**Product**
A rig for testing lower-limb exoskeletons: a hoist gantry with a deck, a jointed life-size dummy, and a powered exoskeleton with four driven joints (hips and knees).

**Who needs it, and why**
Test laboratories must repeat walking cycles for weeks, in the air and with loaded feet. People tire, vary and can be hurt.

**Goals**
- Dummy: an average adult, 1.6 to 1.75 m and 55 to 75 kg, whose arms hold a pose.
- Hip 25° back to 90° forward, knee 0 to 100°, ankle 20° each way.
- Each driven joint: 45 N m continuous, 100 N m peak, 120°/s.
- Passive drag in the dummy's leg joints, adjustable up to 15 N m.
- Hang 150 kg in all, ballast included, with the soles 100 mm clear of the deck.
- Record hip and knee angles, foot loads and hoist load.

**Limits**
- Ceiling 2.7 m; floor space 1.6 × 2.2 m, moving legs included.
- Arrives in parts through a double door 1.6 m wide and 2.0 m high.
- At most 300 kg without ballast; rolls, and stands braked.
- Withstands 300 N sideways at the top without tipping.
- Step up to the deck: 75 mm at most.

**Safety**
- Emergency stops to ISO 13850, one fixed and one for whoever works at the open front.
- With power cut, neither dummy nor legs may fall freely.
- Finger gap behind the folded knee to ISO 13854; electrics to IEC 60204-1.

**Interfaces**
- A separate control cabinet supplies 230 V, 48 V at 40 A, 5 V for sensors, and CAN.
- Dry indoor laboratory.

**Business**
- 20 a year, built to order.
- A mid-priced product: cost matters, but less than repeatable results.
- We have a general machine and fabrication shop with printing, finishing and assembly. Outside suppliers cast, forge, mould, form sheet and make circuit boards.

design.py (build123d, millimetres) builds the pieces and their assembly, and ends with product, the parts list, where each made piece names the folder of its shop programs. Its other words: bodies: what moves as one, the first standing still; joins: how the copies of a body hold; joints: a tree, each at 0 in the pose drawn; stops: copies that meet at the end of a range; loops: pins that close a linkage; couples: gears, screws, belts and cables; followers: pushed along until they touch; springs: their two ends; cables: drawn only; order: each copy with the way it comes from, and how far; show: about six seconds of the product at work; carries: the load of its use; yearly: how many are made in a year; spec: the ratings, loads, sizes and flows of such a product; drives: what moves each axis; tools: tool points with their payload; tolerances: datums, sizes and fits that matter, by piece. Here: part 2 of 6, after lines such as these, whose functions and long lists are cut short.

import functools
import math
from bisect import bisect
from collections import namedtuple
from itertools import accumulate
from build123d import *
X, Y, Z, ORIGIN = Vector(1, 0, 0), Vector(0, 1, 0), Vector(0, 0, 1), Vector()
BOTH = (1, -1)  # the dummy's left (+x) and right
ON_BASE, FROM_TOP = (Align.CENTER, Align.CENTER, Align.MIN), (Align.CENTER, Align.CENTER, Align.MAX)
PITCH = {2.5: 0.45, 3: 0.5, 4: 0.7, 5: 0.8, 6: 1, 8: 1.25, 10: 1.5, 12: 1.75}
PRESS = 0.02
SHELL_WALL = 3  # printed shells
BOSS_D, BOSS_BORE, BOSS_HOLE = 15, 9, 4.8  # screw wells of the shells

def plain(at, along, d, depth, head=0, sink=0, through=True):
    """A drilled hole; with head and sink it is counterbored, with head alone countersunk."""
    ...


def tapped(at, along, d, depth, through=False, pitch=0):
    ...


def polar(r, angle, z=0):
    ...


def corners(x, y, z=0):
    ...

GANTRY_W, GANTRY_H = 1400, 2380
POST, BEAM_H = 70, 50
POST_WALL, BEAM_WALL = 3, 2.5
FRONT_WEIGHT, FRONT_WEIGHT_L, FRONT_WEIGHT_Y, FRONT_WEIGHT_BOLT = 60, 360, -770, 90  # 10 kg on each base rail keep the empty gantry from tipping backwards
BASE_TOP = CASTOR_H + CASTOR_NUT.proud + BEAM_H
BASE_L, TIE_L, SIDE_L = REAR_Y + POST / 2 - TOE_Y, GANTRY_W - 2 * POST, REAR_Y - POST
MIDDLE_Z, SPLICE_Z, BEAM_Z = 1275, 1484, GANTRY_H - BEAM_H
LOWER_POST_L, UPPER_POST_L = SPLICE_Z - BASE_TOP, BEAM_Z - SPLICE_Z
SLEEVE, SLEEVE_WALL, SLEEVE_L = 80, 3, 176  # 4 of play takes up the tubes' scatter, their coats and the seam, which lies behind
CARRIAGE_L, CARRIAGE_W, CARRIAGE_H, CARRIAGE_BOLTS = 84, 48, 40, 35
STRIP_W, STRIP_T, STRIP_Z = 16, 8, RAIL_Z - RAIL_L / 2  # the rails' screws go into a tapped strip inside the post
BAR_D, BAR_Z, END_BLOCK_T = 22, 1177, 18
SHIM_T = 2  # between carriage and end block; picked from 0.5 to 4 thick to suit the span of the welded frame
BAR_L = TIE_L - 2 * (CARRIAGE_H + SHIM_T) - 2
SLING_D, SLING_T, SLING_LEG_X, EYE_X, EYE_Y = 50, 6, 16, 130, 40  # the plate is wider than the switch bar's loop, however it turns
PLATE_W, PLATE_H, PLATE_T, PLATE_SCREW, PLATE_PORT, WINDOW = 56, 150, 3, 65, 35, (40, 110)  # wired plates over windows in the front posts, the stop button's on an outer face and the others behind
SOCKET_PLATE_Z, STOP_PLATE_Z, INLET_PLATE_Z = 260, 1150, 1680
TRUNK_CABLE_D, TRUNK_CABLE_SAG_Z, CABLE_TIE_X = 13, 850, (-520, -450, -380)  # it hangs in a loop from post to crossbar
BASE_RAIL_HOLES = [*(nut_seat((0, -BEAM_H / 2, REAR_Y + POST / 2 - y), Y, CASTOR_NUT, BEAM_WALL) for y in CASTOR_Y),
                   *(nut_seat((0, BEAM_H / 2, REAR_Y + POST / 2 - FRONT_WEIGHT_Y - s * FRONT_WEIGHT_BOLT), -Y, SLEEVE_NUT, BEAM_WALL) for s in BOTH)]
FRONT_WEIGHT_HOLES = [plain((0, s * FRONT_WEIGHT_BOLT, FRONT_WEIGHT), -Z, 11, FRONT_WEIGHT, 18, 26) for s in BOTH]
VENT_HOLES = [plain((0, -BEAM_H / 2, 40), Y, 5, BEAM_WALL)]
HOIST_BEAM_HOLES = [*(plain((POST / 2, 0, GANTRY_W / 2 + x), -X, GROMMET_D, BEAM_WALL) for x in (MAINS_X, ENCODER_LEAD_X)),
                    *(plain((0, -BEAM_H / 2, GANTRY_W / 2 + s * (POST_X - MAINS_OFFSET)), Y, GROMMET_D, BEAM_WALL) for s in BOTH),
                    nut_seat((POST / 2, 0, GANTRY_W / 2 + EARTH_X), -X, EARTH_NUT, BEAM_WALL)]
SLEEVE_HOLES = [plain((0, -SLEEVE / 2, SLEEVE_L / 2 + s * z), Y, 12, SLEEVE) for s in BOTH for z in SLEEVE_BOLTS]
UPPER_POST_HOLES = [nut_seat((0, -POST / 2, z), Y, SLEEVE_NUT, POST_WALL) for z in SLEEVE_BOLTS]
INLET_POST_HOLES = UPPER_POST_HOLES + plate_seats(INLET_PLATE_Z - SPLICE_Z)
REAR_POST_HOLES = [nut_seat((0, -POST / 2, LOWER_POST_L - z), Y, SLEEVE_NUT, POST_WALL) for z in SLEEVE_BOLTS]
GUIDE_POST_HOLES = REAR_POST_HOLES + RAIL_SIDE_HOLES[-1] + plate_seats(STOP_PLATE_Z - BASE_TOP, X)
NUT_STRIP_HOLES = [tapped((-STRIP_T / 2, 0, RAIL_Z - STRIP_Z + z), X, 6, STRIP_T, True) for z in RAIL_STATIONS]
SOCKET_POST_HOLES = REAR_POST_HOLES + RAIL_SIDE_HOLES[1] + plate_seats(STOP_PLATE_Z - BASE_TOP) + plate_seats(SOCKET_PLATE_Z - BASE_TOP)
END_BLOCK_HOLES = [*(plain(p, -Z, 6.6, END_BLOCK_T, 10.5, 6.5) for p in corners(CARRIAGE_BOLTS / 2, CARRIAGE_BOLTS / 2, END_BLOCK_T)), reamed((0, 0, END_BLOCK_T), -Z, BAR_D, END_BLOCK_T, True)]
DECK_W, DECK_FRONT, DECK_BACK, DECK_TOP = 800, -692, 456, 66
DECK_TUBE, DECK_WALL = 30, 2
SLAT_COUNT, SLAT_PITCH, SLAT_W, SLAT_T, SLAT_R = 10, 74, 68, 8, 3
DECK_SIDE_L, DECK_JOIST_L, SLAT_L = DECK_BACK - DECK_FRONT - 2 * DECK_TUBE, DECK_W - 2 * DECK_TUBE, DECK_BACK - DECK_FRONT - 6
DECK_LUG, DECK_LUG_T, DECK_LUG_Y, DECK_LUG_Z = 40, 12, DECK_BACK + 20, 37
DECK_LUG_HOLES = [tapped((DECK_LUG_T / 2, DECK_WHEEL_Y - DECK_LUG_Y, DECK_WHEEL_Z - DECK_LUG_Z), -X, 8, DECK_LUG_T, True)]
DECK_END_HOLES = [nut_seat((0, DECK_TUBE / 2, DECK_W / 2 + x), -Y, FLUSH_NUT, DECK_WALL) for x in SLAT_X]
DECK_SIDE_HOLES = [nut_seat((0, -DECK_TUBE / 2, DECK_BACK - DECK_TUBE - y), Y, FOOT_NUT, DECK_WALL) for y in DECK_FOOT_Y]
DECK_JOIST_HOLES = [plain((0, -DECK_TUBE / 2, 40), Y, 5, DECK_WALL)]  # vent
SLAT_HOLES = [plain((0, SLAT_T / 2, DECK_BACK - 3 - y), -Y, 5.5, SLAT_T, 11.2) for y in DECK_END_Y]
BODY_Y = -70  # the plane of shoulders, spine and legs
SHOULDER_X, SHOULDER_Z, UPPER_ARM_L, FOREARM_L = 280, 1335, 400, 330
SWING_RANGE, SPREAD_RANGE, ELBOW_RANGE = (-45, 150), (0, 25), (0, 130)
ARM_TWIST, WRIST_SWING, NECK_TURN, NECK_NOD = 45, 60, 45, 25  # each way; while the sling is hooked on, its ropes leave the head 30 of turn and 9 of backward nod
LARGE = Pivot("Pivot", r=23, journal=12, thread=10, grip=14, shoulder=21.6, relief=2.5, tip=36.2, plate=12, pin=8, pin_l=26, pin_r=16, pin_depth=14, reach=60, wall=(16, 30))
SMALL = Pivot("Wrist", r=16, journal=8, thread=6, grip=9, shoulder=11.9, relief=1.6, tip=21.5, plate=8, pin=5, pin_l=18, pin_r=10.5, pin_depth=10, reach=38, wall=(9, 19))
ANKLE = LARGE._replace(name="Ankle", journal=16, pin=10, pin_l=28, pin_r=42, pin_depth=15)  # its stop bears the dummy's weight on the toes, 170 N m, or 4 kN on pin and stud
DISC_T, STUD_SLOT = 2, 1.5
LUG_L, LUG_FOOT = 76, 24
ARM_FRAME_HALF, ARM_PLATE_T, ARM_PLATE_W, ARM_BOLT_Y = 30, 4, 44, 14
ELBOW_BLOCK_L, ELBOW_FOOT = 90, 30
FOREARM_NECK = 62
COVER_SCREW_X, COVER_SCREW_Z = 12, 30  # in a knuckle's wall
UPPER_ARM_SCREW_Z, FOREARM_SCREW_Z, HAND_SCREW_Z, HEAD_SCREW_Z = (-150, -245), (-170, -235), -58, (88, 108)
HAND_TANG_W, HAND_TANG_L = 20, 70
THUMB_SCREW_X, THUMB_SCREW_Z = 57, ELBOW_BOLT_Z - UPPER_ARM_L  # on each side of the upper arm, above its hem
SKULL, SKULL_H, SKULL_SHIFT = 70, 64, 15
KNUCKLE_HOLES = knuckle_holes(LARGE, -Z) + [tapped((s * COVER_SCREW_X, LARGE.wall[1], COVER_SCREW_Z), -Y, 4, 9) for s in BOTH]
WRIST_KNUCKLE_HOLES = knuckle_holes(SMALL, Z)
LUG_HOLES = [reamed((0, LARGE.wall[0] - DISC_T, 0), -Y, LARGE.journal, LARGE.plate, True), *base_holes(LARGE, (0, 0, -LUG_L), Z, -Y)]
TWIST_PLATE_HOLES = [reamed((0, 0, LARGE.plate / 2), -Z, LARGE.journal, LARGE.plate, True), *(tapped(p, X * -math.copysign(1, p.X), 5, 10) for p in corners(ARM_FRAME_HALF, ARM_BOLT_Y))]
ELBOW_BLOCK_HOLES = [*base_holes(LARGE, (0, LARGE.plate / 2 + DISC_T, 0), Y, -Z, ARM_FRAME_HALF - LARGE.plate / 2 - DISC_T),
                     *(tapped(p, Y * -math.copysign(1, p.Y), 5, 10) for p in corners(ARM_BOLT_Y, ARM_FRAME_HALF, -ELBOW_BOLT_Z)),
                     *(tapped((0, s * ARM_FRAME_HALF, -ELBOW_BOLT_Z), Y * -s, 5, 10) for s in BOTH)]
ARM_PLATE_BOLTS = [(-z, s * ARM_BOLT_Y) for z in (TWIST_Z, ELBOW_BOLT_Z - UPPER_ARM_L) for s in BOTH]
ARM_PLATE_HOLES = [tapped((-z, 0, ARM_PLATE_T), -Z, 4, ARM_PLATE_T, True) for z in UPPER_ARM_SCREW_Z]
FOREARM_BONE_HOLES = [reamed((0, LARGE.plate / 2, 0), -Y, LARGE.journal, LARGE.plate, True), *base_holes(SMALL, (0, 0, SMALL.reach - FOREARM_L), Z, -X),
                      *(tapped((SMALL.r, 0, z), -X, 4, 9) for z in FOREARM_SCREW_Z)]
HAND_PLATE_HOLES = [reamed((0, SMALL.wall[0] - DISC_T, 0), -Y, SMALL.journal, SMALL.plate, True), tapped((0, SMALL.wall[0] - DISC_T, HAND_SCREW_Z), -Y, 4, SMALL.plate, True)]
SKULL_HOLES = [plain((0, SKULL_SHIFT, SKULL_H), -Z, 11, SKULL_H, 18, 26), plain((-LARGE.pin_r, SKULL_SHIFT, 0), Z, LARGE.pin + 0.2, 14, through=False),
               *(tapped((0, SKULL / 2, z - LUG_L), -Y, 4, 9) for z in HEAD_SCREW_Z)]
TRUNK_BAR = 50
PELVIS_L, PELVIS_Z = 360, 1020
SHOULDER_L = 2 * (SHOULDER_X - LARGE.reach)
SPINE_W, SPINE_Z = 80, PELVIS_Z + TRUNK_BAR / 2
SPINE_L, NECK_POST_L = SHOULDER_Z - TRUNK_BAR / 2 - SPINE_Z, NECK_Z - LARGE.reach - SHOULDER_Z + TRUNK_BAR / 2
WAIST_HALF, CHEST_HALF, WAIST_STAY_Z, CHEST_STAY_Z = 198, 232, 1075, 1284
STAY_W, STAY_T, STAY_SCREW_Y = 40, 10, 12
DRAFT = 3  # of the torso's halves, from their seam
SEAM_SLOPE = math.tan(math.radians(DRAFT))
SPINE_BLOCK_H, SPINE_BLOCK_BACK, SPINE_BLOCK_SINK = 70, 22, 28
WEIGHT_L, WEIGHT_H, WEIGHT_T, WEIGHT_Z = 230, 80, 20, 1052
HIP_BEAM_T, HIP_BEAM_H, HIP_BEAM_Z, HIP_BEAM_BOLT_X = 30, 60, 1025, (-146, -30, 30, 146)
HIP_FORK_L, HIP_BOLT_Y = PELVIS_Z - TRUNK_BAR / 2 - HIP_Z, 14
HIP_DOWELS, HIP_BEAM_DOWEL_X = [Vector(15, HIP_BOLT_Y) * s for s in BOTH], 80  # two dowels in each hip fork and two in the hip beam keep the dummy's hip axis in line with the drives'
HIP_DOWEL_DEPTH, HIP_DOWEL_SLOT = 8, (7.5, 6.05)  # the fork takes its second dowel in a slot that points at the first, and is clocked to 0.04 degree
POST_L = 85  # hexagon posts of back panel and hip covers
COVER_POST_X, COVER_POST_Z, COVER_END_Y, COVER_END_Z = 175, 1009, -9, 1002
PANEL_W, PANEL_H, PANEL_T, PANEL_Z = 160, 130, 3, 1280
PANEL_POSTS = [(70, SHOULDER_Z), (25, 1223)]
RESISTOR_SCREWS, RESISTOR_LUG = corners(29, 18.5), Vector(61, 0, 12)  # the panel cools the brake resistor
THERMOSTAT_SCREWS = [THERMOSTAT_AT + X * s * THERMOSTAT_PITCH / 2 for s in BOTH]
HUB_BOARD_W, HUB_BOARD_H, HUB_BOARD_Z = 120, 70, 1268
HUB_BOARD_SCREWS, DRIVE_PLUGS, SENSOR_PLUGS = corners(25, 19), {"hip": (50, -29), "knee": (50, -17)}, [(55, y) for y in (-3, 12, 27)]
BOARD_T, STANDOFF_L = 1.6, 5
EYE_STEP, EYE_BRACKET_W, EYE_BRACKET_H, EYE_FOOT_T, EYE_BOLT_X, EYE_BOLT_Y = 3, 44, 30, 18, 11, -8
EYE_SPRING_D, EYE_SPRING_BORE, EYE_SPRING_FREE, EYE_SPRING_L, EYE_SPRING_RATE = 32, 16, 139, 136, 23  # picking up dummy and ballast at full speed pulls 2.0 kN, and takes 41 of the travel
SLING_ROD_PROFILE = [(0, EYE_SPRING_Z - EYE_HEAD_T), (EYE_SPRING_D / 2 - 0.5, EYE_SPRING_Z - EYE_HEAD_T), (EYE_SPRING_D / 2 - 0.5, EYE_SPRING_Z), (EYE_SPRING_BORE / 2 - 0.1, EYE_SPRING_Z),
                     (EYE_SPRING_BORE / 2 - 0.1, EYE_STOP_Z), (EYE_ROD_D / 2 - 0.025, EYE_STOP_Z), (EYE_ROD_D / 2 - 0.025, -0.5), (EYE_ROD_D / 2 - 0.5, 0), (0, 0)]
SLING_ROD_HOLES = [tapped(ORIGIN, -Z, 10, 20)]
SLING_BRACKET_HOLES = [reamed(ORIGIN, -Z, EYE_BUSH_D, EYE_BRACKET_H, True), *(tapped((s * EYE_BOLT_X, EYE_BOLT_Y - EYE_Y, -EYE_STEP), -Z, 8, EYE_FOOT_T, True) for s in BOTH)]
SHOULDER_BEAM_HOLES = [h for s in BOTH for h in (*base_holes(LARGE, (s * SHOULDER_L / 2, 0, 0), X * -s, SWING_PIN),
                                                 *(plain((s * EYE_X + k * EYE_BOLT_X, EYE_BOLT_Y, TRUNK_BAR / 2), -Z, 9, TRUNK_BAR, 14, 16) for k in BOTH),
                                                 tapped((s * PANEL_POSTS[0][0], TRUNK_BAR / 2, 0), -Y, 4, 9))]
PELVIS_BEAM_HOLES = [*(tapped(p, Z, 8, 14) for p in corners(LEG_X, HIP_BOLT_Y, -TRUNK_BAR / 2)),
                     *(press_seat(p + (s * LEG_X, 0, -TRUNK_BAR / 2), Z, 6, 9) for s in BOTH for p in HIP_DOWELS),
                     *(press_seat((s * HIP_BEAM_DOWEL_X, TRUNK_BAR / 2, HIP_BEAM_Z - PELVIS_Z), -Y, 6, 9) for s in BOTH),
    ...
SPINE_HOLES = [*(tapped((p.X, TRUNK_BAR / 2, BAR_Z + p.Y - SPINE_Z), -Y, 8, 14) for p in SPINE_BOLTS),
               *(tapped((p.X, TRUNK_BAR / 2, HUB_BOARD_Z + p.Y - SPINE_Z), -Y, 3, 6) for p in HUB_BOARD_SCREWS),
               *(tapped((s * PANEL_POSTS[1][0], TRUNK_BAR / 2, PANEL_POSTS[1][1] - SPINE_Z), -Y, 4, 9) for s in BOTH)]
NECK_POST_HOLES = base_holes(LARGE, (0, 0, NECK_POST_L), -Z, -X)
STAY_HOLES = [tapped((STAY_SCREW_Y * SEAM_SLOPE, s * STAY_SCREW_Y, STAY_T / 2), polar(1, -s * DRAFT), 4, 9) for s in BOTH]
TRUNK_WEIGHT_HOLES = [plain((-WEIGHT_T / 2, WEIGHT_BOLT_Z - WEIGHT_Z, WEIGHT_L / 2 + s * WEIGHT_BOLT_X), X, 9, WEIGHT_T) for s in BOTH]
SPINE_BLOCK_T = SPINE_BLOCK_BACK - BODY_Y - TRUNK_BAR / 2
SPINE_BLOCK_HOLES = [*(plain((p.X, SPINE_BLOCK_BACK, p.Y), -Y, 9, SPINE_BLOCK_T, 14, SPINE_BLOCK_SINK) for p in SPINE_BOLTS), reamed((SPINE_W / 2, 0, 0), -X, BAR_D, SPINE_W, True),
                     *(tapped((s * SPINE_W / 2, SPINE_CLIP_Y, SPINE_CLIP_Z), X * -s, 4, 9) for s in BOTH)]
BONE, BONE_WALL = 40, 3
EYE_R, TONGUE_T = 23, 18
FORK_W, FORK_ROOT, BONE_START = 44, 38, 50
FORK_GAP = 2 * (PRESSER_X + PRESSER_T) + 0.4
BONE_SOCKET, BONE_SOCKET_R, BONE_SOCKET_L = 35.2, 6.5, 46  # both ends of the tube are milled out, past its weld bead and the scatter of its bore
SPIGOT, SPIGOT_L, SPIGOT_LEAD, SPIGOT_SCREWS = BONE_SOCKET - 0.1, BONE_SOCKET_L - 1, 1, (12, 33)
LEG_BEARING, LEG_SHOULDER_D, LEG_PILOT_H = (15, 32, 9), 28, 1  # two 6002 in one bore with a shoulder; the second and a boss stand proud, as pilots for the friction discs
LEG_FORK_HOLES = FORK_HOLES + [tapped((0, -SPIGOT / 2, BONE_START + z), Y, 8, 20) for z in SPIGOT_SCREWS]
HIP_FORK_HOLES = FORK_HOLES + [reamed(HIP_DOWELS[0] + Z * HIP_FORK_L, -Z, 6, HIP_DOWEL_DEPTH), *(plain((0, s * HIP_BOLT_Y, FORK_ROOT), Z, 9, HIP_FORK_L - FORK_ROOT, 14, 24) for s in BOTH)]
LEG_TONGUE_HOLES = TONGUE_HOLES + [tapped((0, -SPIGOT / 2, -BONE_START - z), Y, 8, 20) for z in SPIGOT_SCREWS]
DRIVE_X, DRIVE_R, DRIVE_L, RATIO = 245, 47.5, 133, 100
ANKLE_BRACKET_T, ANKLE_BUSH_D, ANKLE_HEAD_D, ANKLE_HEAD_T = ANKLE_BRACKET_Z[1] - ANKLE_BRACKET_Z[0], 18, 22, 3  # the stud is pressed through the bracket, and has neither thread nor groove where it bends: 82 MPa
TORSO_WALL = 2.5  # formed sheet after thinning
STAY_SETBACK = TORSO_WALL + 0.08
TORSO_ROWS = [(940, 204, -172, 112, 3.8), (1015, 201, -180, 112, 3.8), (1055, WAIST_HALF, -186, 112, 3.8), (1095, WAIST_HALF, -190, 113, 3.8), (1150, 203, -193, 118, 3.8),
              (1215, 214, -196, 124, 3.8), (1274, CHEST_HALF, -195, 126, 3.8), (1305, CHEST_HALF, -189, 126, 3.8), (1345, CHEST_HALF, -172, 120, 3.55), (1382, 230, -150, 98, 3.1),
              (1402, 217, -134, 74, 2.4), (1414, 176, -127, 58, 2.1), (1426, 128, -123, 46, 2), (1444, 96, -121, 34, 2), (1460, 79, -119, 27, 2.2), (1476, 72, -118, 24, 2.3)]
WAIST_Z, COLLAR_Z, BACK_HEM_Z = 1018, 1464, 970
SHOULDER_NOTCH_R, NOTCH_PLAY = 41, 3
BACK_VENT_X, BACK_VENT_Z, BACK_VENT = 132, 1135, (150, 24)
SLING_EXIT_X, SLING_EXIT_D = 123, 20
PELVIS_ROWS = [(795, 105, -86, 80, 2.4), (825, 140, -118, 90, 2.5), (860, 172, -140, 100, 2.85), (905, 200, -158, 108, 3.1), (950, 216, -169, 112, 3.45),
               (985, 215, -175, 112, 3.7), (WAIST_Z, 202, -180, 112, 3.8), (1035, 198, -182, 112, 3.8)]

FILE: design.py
LEG_OPENING = [(24, 811), (70, 848), (102, 888), (112, 957), (260, 957)]  # edge of the pelvis cover, (x, z)
# The middle of the pelvis is a flap on a spring hinge, which the thighs lift from 33 degrees on. A sloping seam parts it from the hip covers, which lie above the thighs' sweep
COVER_TOP, COVER_SEAM_Y, COVER_SEAM_SLOPE, COVER_SEAM_GAP, FLAP_HALF, HIP_COVER_X = WAIST_Z - 2, -165, 26, 1.5, 185, 150
FLAP_BARREL_D, FLAP_PIN_D, FLAP_HINGE_Y, FLAP_SWING, LEAF_T = 10, 4, -187, 180, 1.5
FLAP_HINGE_Z, LEAF_TOP = COVER_TOP + FLAP_BARREL_D / 2, LEAF_T - FLAP_BARREL_D / 2
INNER_LEAF, OUTER_LEAF = (30, 23), (60, 32)  # length, and reach from the pin
INNER_LEAF_HOLES = [plain((s * 8, 17, -FLAP_BARREL_D / 2), Z, 4.5, LEAF_T) for s in BOTH]
OUTER_LEAF_HOLES = [plain((s * 23, 19, LEAF_TOP), -Z, 4.5, LEAF_T) for s in BOTH]
FLAP_HOLES, FLAP_BOSS = [plain((h.at.X, FLAP_HINGE_Y + h.at.Y, COVER_TOP), -Z, 5, 10, through=False) for h in OUTER_LEAF_HOLES], 14  # for heat-set inserts
FLAP_STAY_W, FLAP_STAY_END = 30, 11  # its end, from the pin
FLAP_STAY_L = -FLAP_HINGE_Y - FLAP_STAY_END - TRUNK_BAR / 2 - WEIGHT_T
FLAP_STAY_HOLES = [tapped((h.at.X, STAY_T / 2, h.at.Y - FLAP_STAY_END), -Y, 4, STAY_T, True) for h in INNER_LEAF_HOLES]
BELLY_SLOTS = [(1179, 1207, 170, 24), (1131, 1150, 150, 22), (1084, 1095, 134, 24), (1042, 1047, 125, 20)]  # z at the middle and at the ends, half length, width
COLLAR_SLOT, SHOULDER_SLOT = ((41, 1339), (76, 1361), (114, 1370), 24), ((128, 1393), (148, 1396), (168, 1396), 17)  # three points (x, z) and the width
SLOT_CORNER = 7
HEAD_ROWS = [(14, 50, -122, 10, 2.2), (22, 78, -146, 36, 2.2), (48, 99, -163, 46, 2.2), (76, 115, -170, 52, 2.2), (107, 134, -175, 56, 2.3), (138, 145, -179, 60, 2.3),
             (176, 150, -181, 62, 2.3), (213, 145, -176, 60, 2.3), (239, 130, -163, 52, 2.3), (257, 102, -141, 32, 2.2), (269, 58, -104, -4, 2.1), (273, 12, -64, -44, 2)]
NECK_R, NECK_HEM = 62, -40
CAP_ROWS = [(-44, 64, -62, 62, 2.3), (-22, 66, -65, 65, 2.3), (15, 62, -62, 62, 2.3), (45, 52, -53, 53, 2.2), (66, 35, -36, 36, 2), (77, 17, -17, 17, 2), (79, 6, -6, 6, 2)]
CAP_MOUTH = (54, 36)  # the arm's opening under the cap: outer end, half width
UPPER_ARM_ROWS = [(-345, 50, -46, 40, 2.4), (-290, 64, -62, 50, 2.4), (-210, 64, -66, 56, 2.3), (-140, 57, -58, 54, 2.2), (-118, 54, -53, 52, 2.2), (-106, 49, -47, 47, 2.2)]
ARCH_TOP, ARCH_HALF = -212, 60  # opening in front of the upper arm
FOREARM_ROWS = [(-323, 38, -38, 38, 2), (-280, 44, -41, 43, 2.1), (-200, 56, -46, 54, 2.2), (-140, 58, -45, 58, 2.2), (-95, 51, -39, 54, 2.2), (-70, 42, -33, 45, 2.3), (-58, 34, -28, 36, 2.4)]
PALM_ROWS = [(-114, 8, -42, 42, 3), (-105, 13, -48, 48, 3), (-80, 16, -48, 47, 2.8), (-52, 20, -41, 39, 2.4), (-34, 21, -31, 30, 2.1), (-14, 20, -22, 22, 2)]
WRIST_BALL_R, WRIST_BALL_RIM = 33, -7
FINGERS = [(-35, 84), (-12, 92), (11, 87), (34, 72)]  # y at the knuckle, length
FINGER_R, FINGER_Z, FINGER_CURL = 10.5, -98, 14
THUMB = [(-6, -22, -52), (-44, -38, -78), (-86, -44, -104)]
THIGH_ROWS = [(-356, 78, -46, 64, 2.3), (-350, 91, -54, 74, 2.3), (-325, 101, -60, 84, 2.4), (-270, 107, -62, 94, 2.4), (-190, 110, -62, 100, 2.4), (-110, 108, -61, 100, 2.4), (-36, 101, -58, 92, 2.4)]
THIGH_DIP = (70, -68)  # the rim dips in front and behind: half width, lowest z
SHANK_ROWS = [(-353, 58, -54, 60, 2.1), (-286, 74, -66, 78, 2.1), (-207, 87, -78, 92, 2.1), (-110, 95, -84, 100, 2.1), (-50, 93, -82, 96, 2.1), (-25, 88, -78, 90, 2.1)]
THIGH_SCOOP, SHANK_SCOOP = 25, 42  # the backs are cut away at these angles to the bone so that the knee folds
THIGH_SETBACK, SHANK_SETBACK = 10, 16  # of those cuts from the knee's axis: the folded knee leaves a finger more than 25 (ISO 13854)
SHIN_HOLES = [plain(polar(120, -28, z), -polar(1, -28), BOSS_BORE, 60) for z in (-160, -190)]  # on the shank's outer side


# ---- Shapes that several pieces share


def even(rows, count=30):
    """Rows at even steps, on curves that pass through the given ones and never overshoot them."""
    steps = [math.hypot(b[0] - a[0], max(abs(v - u) for u, v in zip(a[1:4], b[1:4]))) for a, b in zip(rows, rows[1:])]
    rates = [[(v - u) / h for u, v in zip(a, b)] for a, b, h in zip(rows, rows[1:], steps)]
    slopes = [rates[0], *([2 * p * q / (p + q) if p * q > 0 else 0 for p, q in zip(a, b)] for a, b in zip(rates, rates[1:])), rates[-1]]
    out = []
    for i in range(count):
        s, k = i * sum(steps) / (count - 1), 0
        while k < len(steps) - 1 and s > steps[k]:
            s, k = s - steps[k], k + 1
        t, h = s / steps[k], steps[k]
        out.append([(1 + 2 * t) * (1 - t) ** 2 * a + t * (1 - t) ** 2 * h * p + t * t * (3 - 2 * t) * b + t * t * (t - 1) * h * q
                    for a, b, p, q in zip(rows[k], rows[k + 1], slopes[k], slopes[k + 1])])
    return out


def half_section(z, half, mid, crown, fullness, count, draft=0):
    """Evenly spaced points from (half, mid) over (0, crown) to (-half, mid)."""
    turns = [k * math.pi / 400 for k in range(401)]
    fine = [(half * math.copysign(abs(math.cos(t)) ** (2 / fullness), math.cos(t)), mid + (crown - mid) * round(math.sin(t), 12) ** (2 / fullness), z) for t in turns]
    fine = [(x * (1 - math.tan(math.radians(draft)) * abs((y - mid) / half)), y, z) for x, y, z in fine]
    run = [0, *accumulate(map(math.dist, fine, fine[1:]))]
    spots = [(bisect(run, s := run[-1] * k / count) - 1, s) for k in range(count)]
    return [*(Vector(fine[i]) + (Vector(fine[i + 1]) - Vector(fine[i])) * ((s - run[i]) / (run[i + 1] - run[i])) for i, s in spots), Vector(fine[-1])]


def skin(rows, wall=0, side=0, closed_top=False, count=30):
    """A smooth solid along Z through the rows. With a wall: the room inside, which runs past the open ends. Side -1 or 1: only what lies in front of or behind y = 0, with draft."""
    grid = []
    for z, half, front, back, fullness in even(rows, count):
        if side:
            grid.append(half_section(z, side * half, 0, back if side > 0 else front, fullness, 28, DRAFT))
        else:
            mid = (front + back) / 2
            ring = half_section(z, half, mid, back, fullness, 12)[:-1] + half_section(z, -half, mid, front, fullness, 12)[:-1]
            grid.append(ring[4:] + ring[:4])
    wires = []
    for i, ring in enumerate(grid):
        points, last = [], len(ring) - 1
        for k, point in enumerate(ring):
            across = Vector(0, side * (1 if k == 0 else -1), 0) if side and k in (0, last) else ring[(k + 1) % len(ring)] - ring[k - 1]
            inner = point - across.cross(grid[min(i + 1, count - 1)][k] - grid[max(i - 1, 0)][k]).normalized() * wall
            end_z = {0: point.Z - wall / 3, count - 1: point.Z + (-wall if closed_top else wall / 3)}
            points.append(Vector(inner.X, inner.Y, end_z.get(i, inner.Z)))
        if side:
            past = Vector(0, -side * (1 + wall), 0)
            corners = [points[-1], points[-1] + past, points[0] + past, points[0]]
            wires.append(Wire([Edge.make_spline(points, parameters=list(range(last + 1))), *map(Edge.make_line, corners, corners[1:])]))
        else:
            wires.append(Wire([Edge.make_spline(points, periodic=True, parameters=list(range(last + 2)))]))
    return Solid.make_loft(wires)


def rod(at, along, d, length):
    return Solid.make_cylinder(d / 2, length, Plane(at, z_dir=along))


def capsule(a, b, r):
    a, b = Vector(a), Vector(b)
    with BuildPart() as pill:
        with BuildSketch(Plane.XZ):
            with Locations((0, (b - a).length / 2)):
                SlotCenterToCenter((b - a).length, 2 * r, rotation=90)
            split(bisect_by=Plane.YZ)
        revolve(axis=Axis.Z)
    return Plane(a, z_dir=b - a).location * pill.part


def pilot(hole):
    """Diameter and depth of the drill that goes ahead of the tap, reamer or boring head."""
    d = {"tap": hole.d - hole.pitch, "ream": round(hole.d - 0.2, 1), "bore": round(hole.d - 0.5, 1), "drill": hole.d}[hole.kind]
    return round(d, 2), hole.depth + (0 if hole.through else {"tap": 2 * hole.pitch, "ream": 0.5, "drill": 0}[hole.kind])


def drill(holes):
    """Cuts a list of holes in the piece that is being built."""
    cutters = []
    for h in holes:
        core, deep = pilot(h)
        mouth = [(h.head / 2, 0), (h.head / 2, h.sink), (h.d / 2, h.sink)] if h.sink else [(h.head / 2, 0), (h.d / 2, (h.head - h.d) / 2)] if h.head else [(h.d / 2, 0)]
        floor = [(0, h.depth)] if h.through else [(core / 2, h.depth), (core / 2, deep), (0, deep + 0.3 * core)]
        points = [(r, 0, z) for r, z in dict.fromkeys([(0, 0), *mouth, (h.d / 2, h.depth), *floor])]
        cutters.append(Plane(h.at, z_dir=h.along).location * Solid.revolve(Face(Wire.make_polygon(points)), 360, Axis.Z))
    if cutters:
        add(cutters, mode=Mode.SUBTRACT)


def turned(profile, holes=(), grooves=()):
    with BuildPart() as part:
        with BuildSketch(Plane.XZ):
            Polygon(*profile, align=None)
            for d, low, high in grooves:
                with Locations((d / 2, low)):
                    Rectangle(d, high - low, align=Align.MIN, mode=Mode.SUBTRACT)
        revolve(axis=Axis.Z)
        drill(holes)
    return part.part


def ring(bore, outside, height):
    return turned([(bore / 2, 0), (outside / 2, 0), (outside / 2, height), (bore / 2, height)])


def tube(w, h, wall, length, holes=(), start=0):
    with BuildPart() as part:
        with BuildSketch(Plane.XY.offset(start)):
            RectangleRounded(w, h, 2 * wall)
            RectangleRounded(w - 2 * wall, h - 2 * wall, wall, mode=Mode.SUBTRACT)
        extrude(amount=length)
        drill(holes)
    return part.part


def bar(w, h, length, holes, align=ON_BASE):
    with BuildPart() as part:
        Box(w, h, length, align=align)
        drill(holes)
    return part.part


def block(x, y, z, mode=Mode.ADD):
    """A box between two values on each axis, in the piece that is being built."""
    with Locations((min(x), min(y), min(z))):
        Box(*(abs(b - a) for a, b in (x, y, z)), align=Align.MIN, mode=mode)


def stop_slot(size, first, last):
    """The curved slot in which a pivot's stop pin runs between two angles."""
    with BuildSketch() as slot:
        SlotArc(Edge.make_three_point_arc(*(polar(size.pin_r, a) for a in (first, (first + last) / 2, last))), size.pin + 0.2)
    return slot.sketch


def screw_wells(seats, inside):
    """Bosses from a shell's wall to the faces that it is screwed to, each seat a point and the way out."""
    for at, way in seats:
        add(rod(at, way, BOSS_D, 200) & inside)
    drill([plain(Vector(at) + way * 200, -way, BOSS_HOLE, 200, BOSS_BORE, 200 - SHELL_WALL) for at, way in seats])


# ---- Gantry and deck


def make_base_rail():
    return tube(POST, BEAM_H, BEAM_WALL, BASE_L, BASE_RAIL_HOLES)


def make_front_weight():
    return bar(FRONT_WEIGHT, FRONT_WEIGHT_L, FRONT_WEIGHT, FRONT_WEIGHT_HOLES)


def make_rear_tie():
    return tube(POST, BEAM_H, BEAM_WALL, TIE_L, VENT_HOLES)


def make_side_rail():
    return tube(POST, BEAM_H, BEAM_WALL, SIDE_L, VENT_HOLES)


def make_hoist_beam():
    return tube(POST, BEAM_H, BEAM_WALL, GANTRY_W, HOIST_BEAM_HOLES)


def make_rear_beam():
    return tube(POST, BEAM_H, BEAM_WALL, GANTRY_W)


def make_rear_post():
    return tube(POST, POST, POST_WALL, LOWER_POST_L, REAR_POST_HOLES)


def windowed_post(length, holes, *heights, way=Y):
    with BuildPart() as part:
        add(tube(POST, POST, POST_WALL, length, holes))
        with BuildSketch(Plane(ORIGIN, x_dir=Z.cross(way), z_dir=way)):
            with Locations(*((0, z) for z in heights)):
                RectangleRounded(*WINDOW, 8)
        extrude(amount=POST, mode=Mode.SUBTRACT)
    return part.part


def make_guide_post():
    return windowed_post(LOWER_POST_L, GUIDE_POST_HOLES, STOP_PLATE_Z - BASE_TOP, way=X)


def make_socket_post():
    return windowed_post(LOWER_POST_L, SOCKET_POST_HOLES, STOP_PLATE_Z - BASE_TOP, SOCKET_PLATE_Z - BASE_TOP)


def make_inlet_post():
    return windowed_post(UPPER_POST_L, INLET_POST_HOLES, INLET_PLATE_Z - SPLICE_Z)


def post_plate(*ports):
    """Each port is a hole's height and diameter."""
    with BuildPart() as part:
        with BuildSketch():
            RectangleRounded(PLATE_W, PLATE_H, 6)
            for y, d in (*ports, (PLATE_SCREW, 5.5), (-PLATE_SCREW, 5.5)):
                with Locations((0, y)):
                    Circle(d / 2, mode=Mode.SUBTRACT)
        extrude(amount=PLATE_T)
    return part.part


def make_stop_plate():
    return post_plate((PLATE_PORT, 22.5), (-PLATE_PORT, 20.5))  # IEC 60947-5-1 22 mm push button; M20 socket


def make_gland_plate():
    return post_plate((PLATE_PORT, 12.5), (-PLATE_PORT, 20.5))


def make_socket_plate():
    return post_plate((PLATE_PORT, 20.5), (-PLATE_PORT, 25.5))


def make_inlet_plate():
    return post_plate((PLATE_PORT, 12.5), (0, 4.5), (-PLATE_PORT, 20.5))


def make_upper_post():
    return tube(POST, POST, POST_WALL, UPPER_POST_L, UPPER_POST_HOLES)


def make_post_sleeve():
    return tube(SLEEVE, SLEEVE, SLEEVE_WALL, SLEEVE_L, SLEEVE_HOLES)


def make_nut_strip():
    return bar(STRIP_T, STRIP_W, SPLICE_Z - STRIP_Z, NUT_STRIP_HOLES)


def make_crossbar():
    with BuildPart() as part:
        Cylinder(BAR_D / 2, BAR_L, align=ON_BASE)  # bright bar, h9
    return part.part


def carriage_plate(thickness, holes):
    with BuildPart() as part:
        with BuildSketch():
            RectangleRounded(CARRIAGE_L + 4, CARRIAGE_W, 12)
        extrude(amount=thickness)
        drill(holes)
    return part.part


def make_end_block():
    return carriage_plate(END_BLOCK_T, END_BLOCK_HOLES)


def make_carriage_shim():
    return carriage_plate(SHIM_T, [plain(p, Z, 7, SHIM_T) for p in corners(CARRIAGE_BOLTS / 2, CARRIAGE_BOLTS / 2)])


def make_spine_block():
    with BuildPart() as part:
        block((-SPINE_W / 2, SPINE_W / 2), (SPINE_BLOCK_BACK - SPINE_BLOCK_T, SPINE_BLOCK_BACK), (-SPINE_BLOCK_H / 2, SPINE_BLOCK_H / 2))
        fillet(part.edges().filter_by(Axis.X), 3)
        drill(SPINE_BLOCK_HOLES)
    return part.part


def make_sling_plate():
    with BuildPart() as part:
        with BuildSketch():
            Circle(SLING_D / 2)
            with GridLocations(SLING_LEG_X, 1, 3, 1):
                Circle(3, mode=Mode.SUBTRACT)
        extrude(amount=SLING_T)
    return part.part


def make_deck_end():
    return tube(DECK_TUBE, DECK_TUBE, DECK_WALL, DECK_W, DECK_END_HOLES)


def make_deck_side():
    return tube(DECK_TUBE, DECK_TUBE, DECK_WALL, DECK_SIDE_L, DECK_SIDE_HOLES)


def make_deck_joist():
    return tube(DECK_TUBE, DECK_TUBE, DECK_WALL, DECK_JOIST_L, DECK_JOIST_HOLES)


def make_deck_lug():
    return bar(DECK_LUG_T, DECK_LUG, DECK_LUG, DECK_LUG_HOLES, Align.CENTER)


def make_deck_slat():
    with BuildPart() as part:
        with BuildSketch():
            RectangleRounded(SLAT_W, SLAT_T, SLAT_R)
        extrude(amount=SLAT_L)
        drill(SLAT_HOLES)
    return part.part


# ---- Trunk


def make_shoulder_beam():
    return bar(SHOULDER_L, TRUNK_BAR, TRUNK_BAR, SHOULDER_BEAM_HOLES, Align.CENTER)


def make_pelvis_beam():
    return bar(PELVIS_L, TRUNK_BAR, TRUNK_BAR, PELVIS_BEAM_HOLES, Align.CENTER)


def make_spine():
    return bar(SPINE_W, TRUNK_BAR, SPINE_L, SPINE_HOLES)


def make_neck_post():
    return bar(TRUNK_BAR, TRUNK_BAR, NECK_POST_L, NECK_POST_HOLES)


def stay(half):
    """Reaches from the spine to the torso's seam, where its end fits both shells."""
    length, corner = half - STAY_SETBACK - SPINE_W / 2, STAY_W / 2 * SEAM_SLOPE
    with BuildPart() as part:
        with BuildSketch():
            Polygon((0, 0), (corner, -STAY_W / 2), (length, -STAY_W / 2), (length, STAY_W / 2), (corner, STAY_W / 2), align=None)
        extrude(amount=STAY_T)
        drill(STAY_HOLES)
    return part.part


def make_waist_stay():
    return stay(WAIST_HALF)


def make_chest_stay():
    return stay(CHEST_HALF)


def make_trunk_weight():
    return bar(WEIGHT_T, WEIGHT_H, WEIGHT_L, TRUNK_WEIGHT_HOLES)


def make_flap_stay():
    return bar(FLAP_STAY_W, STAY_T, FLAP_STAY_L, FLAP_STAY_HOLES)


def make_sling_bracket():
    front, beam_back = -EYE_Y - TRUNK_BAR / 2, TRUNK_BAR / 2 - EYE_Y
    with BuildPart() as part:
        with BuildSketch():
            with Locations((0, front)):
                RectangleRounded(EYE_BRACKET_W, EYE_SPRING_D / 2 - front, 4, align=(Align.CENTER, Align.MIN))
        extrude(amount=-EYE_BRACKET_H)
        for z in ((-EYE_STEP, 0), (-EYE_BRACKET_H, -EYE_STEP - EYE_FOOT_T)):  # the foot lies between shoulder beam and chest stay
            block((-EYE_BRACKET_W, EYE_BRACKET_W), (front, beam_back), z, Mode.SUBTRACT)
        drill(SLING_BRACKET_HOLES)
    return part.part


def make_sling_rod():
    return turned(SLING_ROD_PROFILE, SLING_ROD_HOLES)


def make_back_panel():
    with BuildPart() as part:
        with BuildSketch():
            RectangleRounded(PANEL_W, PANEL_H, 8)
            with Locations(*THERMOSTAT_SCREWS):
                Circle(3.4 / 2, mode=Mode.SUBTRACT)
            with Locations(*RESISTOR_SCREWS, *((s * x, z - PANEL_Z) for x, z in PANEL_POSTS for s in BOTH)):
                Circle(4.5 / 2, mode=Mode.SUBTRACT)
        extrude(amount=PANEL_T)
    return part.part


def make_distribution_board():
    with BuildPart() as part:
        with BuildSketch():
            Rectangle(HUB_BOARD_W, HUB_BOARD_H)
            with Locations(*HUB_BOARD_SCREWS):
                Circle(1.6, mode=Mode.SUBTRACT)
        extrude(amount=BOARD_T)
    return part.part


def chest_slots():
    """The square-ended openings of belly and collar, in (x, z)."""
    *collar, collar_w = COLLAR_SLOT
    arcs = [*(([(-half, end), (0, middle), (half, end)], width) for middle, end, half, width in BELLY_SLOTS), *(([(s * x, z) for x, z in collar], collar_w) for s in BOTH)]
    with BuildSketch() as slots:
        for points, width in arcs:
            centre = Edge.make_three_point_arc(*points).arc_center
            outer, inner = ([Vector(p) + (Vector(p) - centre).normalized() * s * width / 2 for p in points] for s in BOTH)
            with BuildLine():
                ThreePointArc(*outer)
                ThreePointArc(*inner)
                for k in (0, -1):
                    Line(outer[k], inner[k])
            make_face()
        fillet(slots.vertices(), SLOT_CORNER)
    return slots.sketch


def shoulder_slots():
    *points, width = SHOULDER_SLOT
    with BuildSketch() as slots:
        for s in BOTH:
            SlotArc(Edge.make_three_point_arc(*((s * x, z) for x, z in points)), width)
    return slots.sketch


def flank_notches():
    """The openings in the torso's flanks for shoulder, crossbar with its cable, and hip beam, in (y, z)."""
    with BuildSketch() as notches:
        with Locations((0, SHOULDER_Z)):
            Circle(SHOULDER_NOTCH_R)
        with Locations((0, BAR_Z)):
            SlotCenterToCenter(2 * (TRUNK_CABLE_D - BODY_Y), BAR_D + 2 * NOTCH_PLAY)
        with Locations((0, HIP_BEAM_Z)):
            RectangleRounded(TRUNK_BAR + 2 * (HIP_BEAM_T + NOTCH_PLAY), HIP_BEAM_H + 2 * NOTCH_PLAY, 6)
    return notches.sketch.faces().sort_by(Axis.Y, reverse=True)


def back_window():
    with BuildSketch() as window:
        with Locations((0, PANEL_Z)):
            RectangleRounded(PANEL_W - 16, PANEL_H - 40, 12)
        with Locations(*((s * BACK_VENT_X, BACK_VENT_Z) for s in BOTH)):
            SlotOverall(*BACK_VENT, rotation=90)
    return window.sketch


def torso_holes(side):
    seats = [(Vector(s * (half - STAY_SETBACK - STAY_SCREW_Y * SEAM_SLOPE), side * STAY_SCREW_Y, z), polar(s, s * side * DRAFT)) for s in BOTH for half, z in ((WAIST_HALF, WAIST_STAY_Z), (CHEST_HALF, CHEST_STAY_Z))]
    return [plain(at + out * (STAY_SETBACK + 0.5), -out, 5, TORSO_WALL + 1) for at, out in seats]


def sling_exits():
    with BuildSketch(Plane.XY.offset(SHOULDER_Z)) as exits:
        with GridLocations(2 * SLING_EXIT_X, 1, 2, 1):
            SlotCenterToCenter(2 * EYE_Y + 2, SLING_EXIT_D, rotation=90)
    return exits.sketch


def torso_skin(side, wall=0):
    return skin(TORSO_ROWS, wall, side, count=48)


@functools.cache
def formed_torso(side, hem):
    with BuildPart() as shell:
        add(torso_skin(side))
        block((-300, 300), (side * 0.5, side * 300), (hem, COLLAR_Z), Mode.INTERSECT)
        add(torso_skin(side, TORSO_WALL), mode=Mode.SUBTRACT)
    return shell.part


def torso_shell(side, hem, openings, notches):
    with BuildPart() as shell:
        add(formed_torso(side, hem))
        extrude(Plane.XZ * openings, 300, dir=Y * side, mode=Mode.SUBTRACT)
        extrude(Plane.YZ.offset(-300) * Sketch(notches), 600, dir=X, mode=Mode.SUBTRACT)
        if side > 0:
            extrude(sling_exits(), 200, mode=Mode.SUBTRACT)
        drill(torso_holes(side))
    return shell.part


def make_chest_shell():
    return torso_shell(-1, WAIST_Z, Sketch([*chest_slots().faces(), *shoulder_slots().faces()]), flank_notches()[:1])


def make_back_shell():
    return torso_shell(1, BACK_HEM_Z, back_window(), flank_notches())


def pelvis_blank():
    """The outline of the pelvis, drawn forward through the skin."""
    with BuildPart() as blank:
        with BuildSketch(Plane.XZ.offset(0.5)) as outline:
            Polygon(*((-x, z) for x, z in LEG_OPENING[::-1]), *LEG_OPENING, (260, COVER_TOP), (-260, COVER_TOP), align=None)
            fillet(outline.vertices().filter_by_position(Axis.X, -200, 200), 36)
        extrude(amount=220)
    return blank.part


def pelvis_skin(wall=0):
    return skin(PELVIS_ROWS, wall, -1, count=20)


COVER_SEAM = Plane((0, COVER_SEAM_Y, COVER_TOP), x_dir=X, z_dir=Z.rotate(Axis.X, -COVER_SEAM_SLOPE))
HIP_COVER_SEATS = [(Vector(COVER_POST_X, -TRUNK_BAR / 2 - POST_L, COVER_POST_Z), -Y), (Vector(PELVIS_L / 2, COVER_END_Y, COVER_END_Z), X)]


def make_pelvis_cover():
    with BuildPart() as bosses:
        for h in FLAP_HOLES:
            block((h.at.X - FLAP_BOSS / 2, h.at.X + FLAP_BOSS / 2), (FLAP_HINGE_Y, h.at.Y + FLAP_BOSS / 2), (COVER_TOP - FLAP_BOSS, WAIST_Z))
    with BuildPart() as cover:
        add(pelvis_skin())
        add(pelvis_blank(), mode=Mode.INTERSECT)
        block((-FLAP_HALF, FLAP_HALF), (FLAP_HINGE_Y, 0), (PELVIS_ROWS[0][0], WAIST_Z), Mode.INTERSECT)
        split(bisect_by=COVER_SEAM.offset(-COVER_SEAM_GAP), keep=Keep.BOTTOM)
        add(pelvis_skin(SHELL_WALL) - bosses.part, mode=Mode.SUBTRACT)
        drill(FLAP_HOLES)
    return cover.part


@functools.cache
def make_left_hip_cover():
    with BuildPart() as cover:
        add(pelvis_skin())
        block((HIP_COVER_X, DRIVE_X), (FLAP_HINGE_Y, -0.5), (LEG_OPENING[-1][1], WAIST_Z + 2), Mode.INTERSECT)
        add(pelvis_skin(SHELL_WALL), mode=Mode.SUBTRACT)
        screw_wells(HIP_COVER_SEATS, pelvis_skin(1))
        split(bisect_by=Plane.XY.offset(COVER_TOP), keep=Keep.BOTTOM)
        split(bisect_by=COVER_SEAM)
    return cover.part


def make_right_hip_cover():
    return mirrored(make_left_hip_cover())


# ---- Neck, head and arms


def stud_profile(size):
    r, t, shoulder = size.journal / 2 - 0.025, size.thread / 2, size.shoulder
    return [(0, -size.grip), (t - 1, -size.grip), (t, 1 - size.grip), (t, 0), (r, 0), (r, shoulder - 0.2), (r - 0.2, shoulder), (t, shoulder), (t, size.tip - 0.7), (t - 0.7, size.tip), (0, size.tip)]


def stud_reliefs(size):
    core = size.thread - 1.4 * PITCH[size.thread]
    return [(core, -size.relief, 0), (core, size.shoulder, size.shoulder + size.relief)]


def stud(size):
    with BuildPart() as part:
        add(turned(stud_profile(size), grooves=stud_reliefs(size)))
        with Locations((0, 0, size.tip)):
            Box(size.journal, STUD_SLOT, STUD_SLOT, align=FROM_TOP, mode=Mode.SUBTRACT)  # driver slot
    return part.part


def make_pivot_stud():
    return stud(LARGE)


def make_wrist_stud():
    return stud(SMALL)


def ankle_stud_profile():
    """Head, press seat and journal; past the bush it ends like a pivot stud."""
    seat, journal, step_z, end = ANKLE.journal / 2 + PRESS, ANKLE.journal / 2 - 0.025, DISC_T + ANKLE.plate - 0.5, stud_profile(LARGE)[5:]
    head, top = ANKLE_HEAD_D / 2, -ANKLE_BRACKET_T - ANKLE_HEAD_T
    return [(0, top), (head - 0.5, top), (head, top + 0.5), (head, -ANKLE_BRACKET_T), (seat, -ANKLE_BRACKET_T), (seat, -0.5), (journal, 0), (journal, step_z - 0.5), (journal - 0.5, step_z), (end[0][0], step_z), *end]


def make_ankle_stud():
    return with_flats(turned(ankle_stud_profile(), grooves=stud_reliefs(ANKLE)[1:]), 19, -ANKLE_BRACKET_T - ANKLE_HEAD_T, -ANKLE_BRACKET_T)


def friction_disc(size):
    with BuildPart() as part:
        with BuildSketch():
            Circle(size.r - 0.5)
            Circle(size.journal / 2 + 0.2, mode=Mode.SUBTRACT)
            with Locations((size.pin_r, 0)):
                Circle(size.pin / 2 + 0.2, mode=Mode.SUBTRACT)  # the stop pin keeps it from turning
        extrude(amount=DISC_T)
    return part.part


def make_pivot_friction_disc():
    return friction_disc(LARGE)


def make_wrist_friction_disc():
    return friction_disc(SMALL)


def make_ankle_friction_disc():
    return friction_disc(ANKLE)


def knuckle(size, swing, holes):
    """An angle piece: its slotted plate turns about Z, and its wall carries the next pivot, about Y."""
    with BuildPart() as part:
        with BuildSketch(Plane.XY.offset(size.reach - DISC_T)):
            Circle(size.r)
            Rectangle(2 * size.r, size.wall[1], align=(Align.CENTER, Align.MIN))
            add(stop_slot(size, -90 - swing, -90 + swing), mode=Mode.SUBTRACT)
        extrude(amount=-size.plate)
        with BuildSketch(Plane.XZ.offset(-size.wall[1])):
            Circle(size.r)
            Rectangle(2 * size.r, size.reach - DISC_T, align=(Align.CENTER, Align.MIN))
        extrude(amount=size.wall[1] - size.wall[0])
        drill(holes)
    return part.part


def make_shoulder_knuckle():
    return knuckle(LARGE, (SWING_RANGE[1] - SWING_RANGE[0]) / 2, KNUCKLE_HOLES)

def make_neck_knuckle():
    return knuckle(LARGE, NECK_TURN, KNUCKLE_HOLES)


def make_wrist_knuckle():
    return knuckle(SMALL, WRIST_SWING, WRIST_KNUCKLE_HOLES)


def lug(slots):
    """A slotted plate that turns about Y, on a square foot."""
    with BuildPart() as part:
        with BuildSketch(Plane.XZ.offset(DISC_T - LARGE.wall[0])):
            Circle(LARGE.r)
            Rectangle(2 * LARGE.r, LUG_L, align=(Align.CENTER, Align.MAX))
            for first, last in slots:
                add(stop_slot(LARGE, first, last), mode=Mode.SUBTRACT)
        extrude(amount=LARGE.plate)
        block((-LARGE.r, LARGE.r), (-LARGE.r, LARGE.r), (-LUG_L, LUG_FOOT - LUG_L))
        drill(LUG_HOLES)
    return part.part


def make_arm_lug():
    return lug([(-SPREAD_RANGE[1], 0), (180, 180 + SPREAD_RANGE[1])])  # one slot for each side of the body


def make_skull_lug():
    return lug([(-90 - NECK_NOD, -90 + NECK_NOD)])


def make_skull_weight():
    return bar(SKULL, SKULL, SKULL_H, SKULL_HOLES)


def make_twist_plate():
    with BuildPart() as part:
        with BuildSketch():
            Rectangle(2 * ARM_FRAME_HALF, 2 * LARGE.r)
            add(stop_slot(LARGE, -90 - ARM_TWIST, -90 + ARM_TWIST), mode=Mode.SUBTRACT)
        extrude(amount=LARGE.plate / 2, both=True)
        drill(TWIST_PLATE_HOLES)
    return part.part


def make_arm_plate():
    top, bottom = ARM_PLATE_BOLTS[0][0] - 6, ARM_PLATE_BOLTS[-1][0] + 12
    with BuildPart() as part:
        with BuildSketch():
            with Locations(((top + bottom) / 2, 0)):
                RectangleRounded(bottom - top, ARM_PLATE_W, 3)
            with Locations(*ARM_PLATE_BOLTS, (-THUMB_SCREW_Z, 0)):
                Circle(5.5 / 2, mode=Mode.SUBTRACT)
        extrude(amount=ARM_PLATE_T)
        drill(ARM_PLATE_HOLES)
    return part.part


def make_elbow_block():
    with BuildPart() as part:
        with BuildSketch(Plane.XZ.offset(-ARM_FRAME_HALF)):
            Circle(LARGE.r)
            Rectangle(2 * LARGE.r, ELBOW_BLOCK_L, align=(Align.CENTER, Align.MAX))
        extrude(amount=ARM_FRAME_HALF - LARGE.plate / 2 - DISC_T)
        block((-LARGE.r, LARGE.r), (-ARM_FRAME_HALF, ARM_FRAME_HALF), (-ELBOW_BLOCK_L, ELBOW_FOOT - ELBOW_BLOCK_L))
        drill(ELBOW_BLOCK_HOLES)
    return part.part


def eye(r, neck, length, blend):
    """A round eye on a narrower neck that runs toward -y."""
    with BuildSketch() as outline:
        Circle(r)
        Rectangle(neck, length, align=(Align.CENTER, Align.MAX))
        fillet([v for v in outline.vertices() if abs(abs(v.X) - neck / 2) < 0.01 and v.Y > -r], blend)
    return outline.sketch


def make_forearm_bone():
    with BuildPart() as part:
        with BuildSketch(Plane.XZ):
            add(eye(LARGE.r, 2 * SMALL.r, FOREARM_NECK, 12))
            add(stop_slot(LARGE, 90, 90 + ELBOW_RANGE[1]), mode=Mode.SUBTRACT)
        extrude(amount=LARGE.plate / 2, both=True)
        block((-SMALL.r, SMALL.r), (-SMALL.r, SMALL.r), (SMALL.reach - FOREARM_L, -FOREARM_NECK))
        drill(FOREARM_BONE_HOLES)
    return part.part


def make_hand_plate():
    with BuildPart() as part:
        with BuildSketch(Plane.XZ.offset(DISC_T - SMALL.wall[0])):
            add(eye(SMALL.r, HAND_TANG_W, HAND_TANG_L, 8))
            add(stop_slot(SMALL, 90 - WRIST_SWING, 90 + WRIST_SWING), mode=Mode.SUBTRACT)
        extrude(amount=SMALL.plate)
        drill(HAND_PLATE_HOLES)
    return part.part


def make_neck_shell():
    with BuildPart() as shell:
        Sphere(NECK_R)
        Sphere(NECK_R - SHELL_WALL, mode=Mode.SUBTRACT)
        screw_wells([((LARGE.wall[1], s * COVER_SCREW_X, -COVER_SCREW_Z), X) for s in BOTH], Solid.make_sphere(NECK_R - 1))
        split(bisect_by=Plane.XY.offset(NECK_HEM))
        with BuildSketch():
            RectangleRounded(2 * LARGE.r + 4, 98, 2)  # the skull lug nods in this slot
        extrude(amount=NECK_R, mode=Mode.SUBTRACT)
    return shell.part


def make_head_shell():
    with BuildPart() as shell:
        add(skin(HEAD_ROWS))
        add(skin(HEAD_ROWS, SHELL_WALL, closed_top=True), mode=Mode.SUBTRACT)
        Sphere(NECK_R + 2.5, mode=Mode.SUBTRACT)
        screw_wells([((0, SKULL / 2 - SKULL_SHIFT, z), Y) for z in HEAD_SCREW_Z], skin(HEAD_ROWS, 1, closed_top=True))
    return shell.part


@functools.cache
def make_left_shoulder_cap():
    outward = Rot(0, 90, 0)
    with BuildPart() as shell:
        add(outward * skin(CAP_ROWS, count=20))
        add(outward * skin(CAP_ROWS, SHELL_WALL, closed_top=True, count=20), mode=Mode.SUBTRACT)
        with BuildSketch():
            with Locations((CAP_MOUTH[0] - 70, 0)):
                RectangleRounded(140, 2 * CAP_MOUTH[1], 14)
        extrude(amount=-100, mode=Mode.SUBTRACT)
        screw_wells([((-COVER_SCREW_Z, LARGE.wall[1], s * COVER_SCREW_X), Y) for s in BOTH], outward * skin(CAP_ROWS, 1, closed_top=True, count=20))
        drill([plain(ORIGIN, -Y, 23, 100)])  # a socket spanner reaches the pivot's nut here
    return shell.part


def mirrored(piece):
    with BuildPart() as part:
        mirror(piece, about=Plane.YZ)
    return part.part


def make_right_shoulder_cap():
    return mirrored(make_left_shoulder_cap())


def sleeve(rows, seats):
    with BuildPart() as shell:
        add(skin(rows, count=24))
        add(skin(rows, SHELL_WALL, count=24), mode=Mode.SUBTRACT)
        screw_wells(seats, skin(rows, 1, count=24))
    return shell.part


UPPER_ARM_SEAT_X = ARM_FRAME_HALF + ARM_PLATE_T + 0.1
UPPER_ARM_SEATS = [((s * UPPER_ARM_SEAT_X, 0, z), X * s) for s in BOTH for z in UPPER_ARM_SCREW_Z]
FOREARM_SEATS = [((0, SMALL.r, z), Y) for z in FOREARM_SCREW_Z]


def make_upper_arm_shell():
    hem = UPPER_ARM_ROWS[0][0]
    with BuildPart() as shell:
        add(sleeve(UPPER_ARM_ROWS, UPPER_ARM_SEATS))
        add([rod((s * UPPER_ARM_SEAT_X, 0, THUMB_SCREW_Z), X * s, BOSS_D, THUMB_SCREW_X + 1.5 - UPPER_ARM_SEAT_X) for s in BOTH])
        drill([plain((s * 100, 0, THUMB_SCREW_Z), X * -s, 5.8, 100, 11, 100 - THUMB_SCREW_X) for s in BOTH])
        with BuildSketch(Plane.XZ.offset(10)):
            with Locations((0, hem)):
                Ellipse(ARCH_HALF, ARCH_TOP - hem)
        extrude(amount=100, mode=Mode.SUBTRACT)
    return shell.part


def make_forearm_shell():
    return sleeve(FOREARM_ROWS, FOREARM_SEATS)


@functools.cache
def make_left_hand():
    tang = SMALL.wall[0] - DISC_T
    with BuildPart() as hand:
        add(skin(PALM_ROWS, count=16))
        Sphere(WRIST_BALL_R)
        for y, length in FINGERS:
            knuckle_at, middle = Vector(0, y, FINGER_Z), Vector(-3, y, FINGER_Z - length / 2)
            add(capsule(knuckle_at, middle, FINGER_R))
            add(capsule(middle, (-FINGER_CURL, y, FINGER_Z - length), FINGER_R - 1))
        add(capsule(*THUMB[:2], FINGER_R + 3))
        add(capsule(*THUMB[1:], FINGER_R + 1))
        Sphere(WRIST_BALL_R - SHELL_WALL, mode=Mode.SUBTRACT)
        split(bisect_by=Plane.XY.offset(WRIST_BALL_RIM), keep=Keep.BOTTOM)
        block((-HAND_TANG_W / 2 - 0.2, HAND_TANG_W / 2 + 0.2), (tang - SMALL.plate - 0.4, tang), (-HAND_TANG_L - 1, 0), Mode.SUBTRACT)
        drill([plain((0, 60, HAND_SCREW_Z), -Y, BOSS_HOLE, 60 - tang, BOSS_BORE, 60 - tang - SHELL_WALL)])
    return hand.part


def make_right_hand():
    return mirrored(make_left_hand())


# ---- Dummy's legs


def spigot(way):
    """The square end of a fork or tongue that goes into the bone."""
    with BuildPart() as part:
        with BuildSketch(Plane.XY.offset(way * BONE_START)):
            RectangleRounded(SPIGOT, SPIGOT, BONE_SOCKET_R + 0.5)
        extrude(amount=way * SPIGOT_L)
        chamfer(part.edges().group_by(Axis.Z)[-1 if way > 0 else 0], SPIGOT_LEAD)
    return part.part


def fork(length):
    with BuildPart() as part:
        with BuildSketch(Plane.YZ):
            Circle(EYE_R)
            Rectangle(2 * EYE_R, length, align=(Align.CENTER, Align.MIN))
        extrude(amount=FORK_W / 2, both=True)
        block((-FORK_GAP / 2, FORK_GAP / 2), (-EYE_R, EYE_R), (-EYE_R, FORK_ROOT), Mode.SUBTRACT)
    return part.part


def make_hip_fork():
    with BuildPart() as part:
        add(fork(HIP_FORK_L))
        with BuildSketch(Plane(HIP_DOWELS[1] + Z * HIP_FORK_L, x_dir=HIP_DOWELS[0], z_dir=Z)):
            SlotOverall(*HIP_DOWEL_SLOT)
        extrude(amount=-HIP_DOWEL_DEPTH, mode=Mode.SUBTRACT)
        drill(HIP_FORK_HOLES)
    return part.part


def make_leg_fork():
    with BuildPart() as part:
        add(fork(BONE_START))
        add(spigot(1))
        drill(LEG_FORK_HOLES)
    return part.part


def make_leg_tongue():
    with BuildPart() as part:
        extrude(Plane.YZ * eye(EYE_R, SPIGOT, BONE_START, 9), TONGUE_T / 2, both=True)
        block((-BONE / 2, BONE / 2), (-SPIGOT / 2, SPIGOT / 2), (-BONE_START, 6 - BONE_START))
        add(spigot(-1))
        add(rod(ORIGIN, -X, LEG_BEARING[1], TONGUE_T / 2 + LEG_PILOT_H))
        drill(LEG_TONGUE_HOLES)
    return part.part
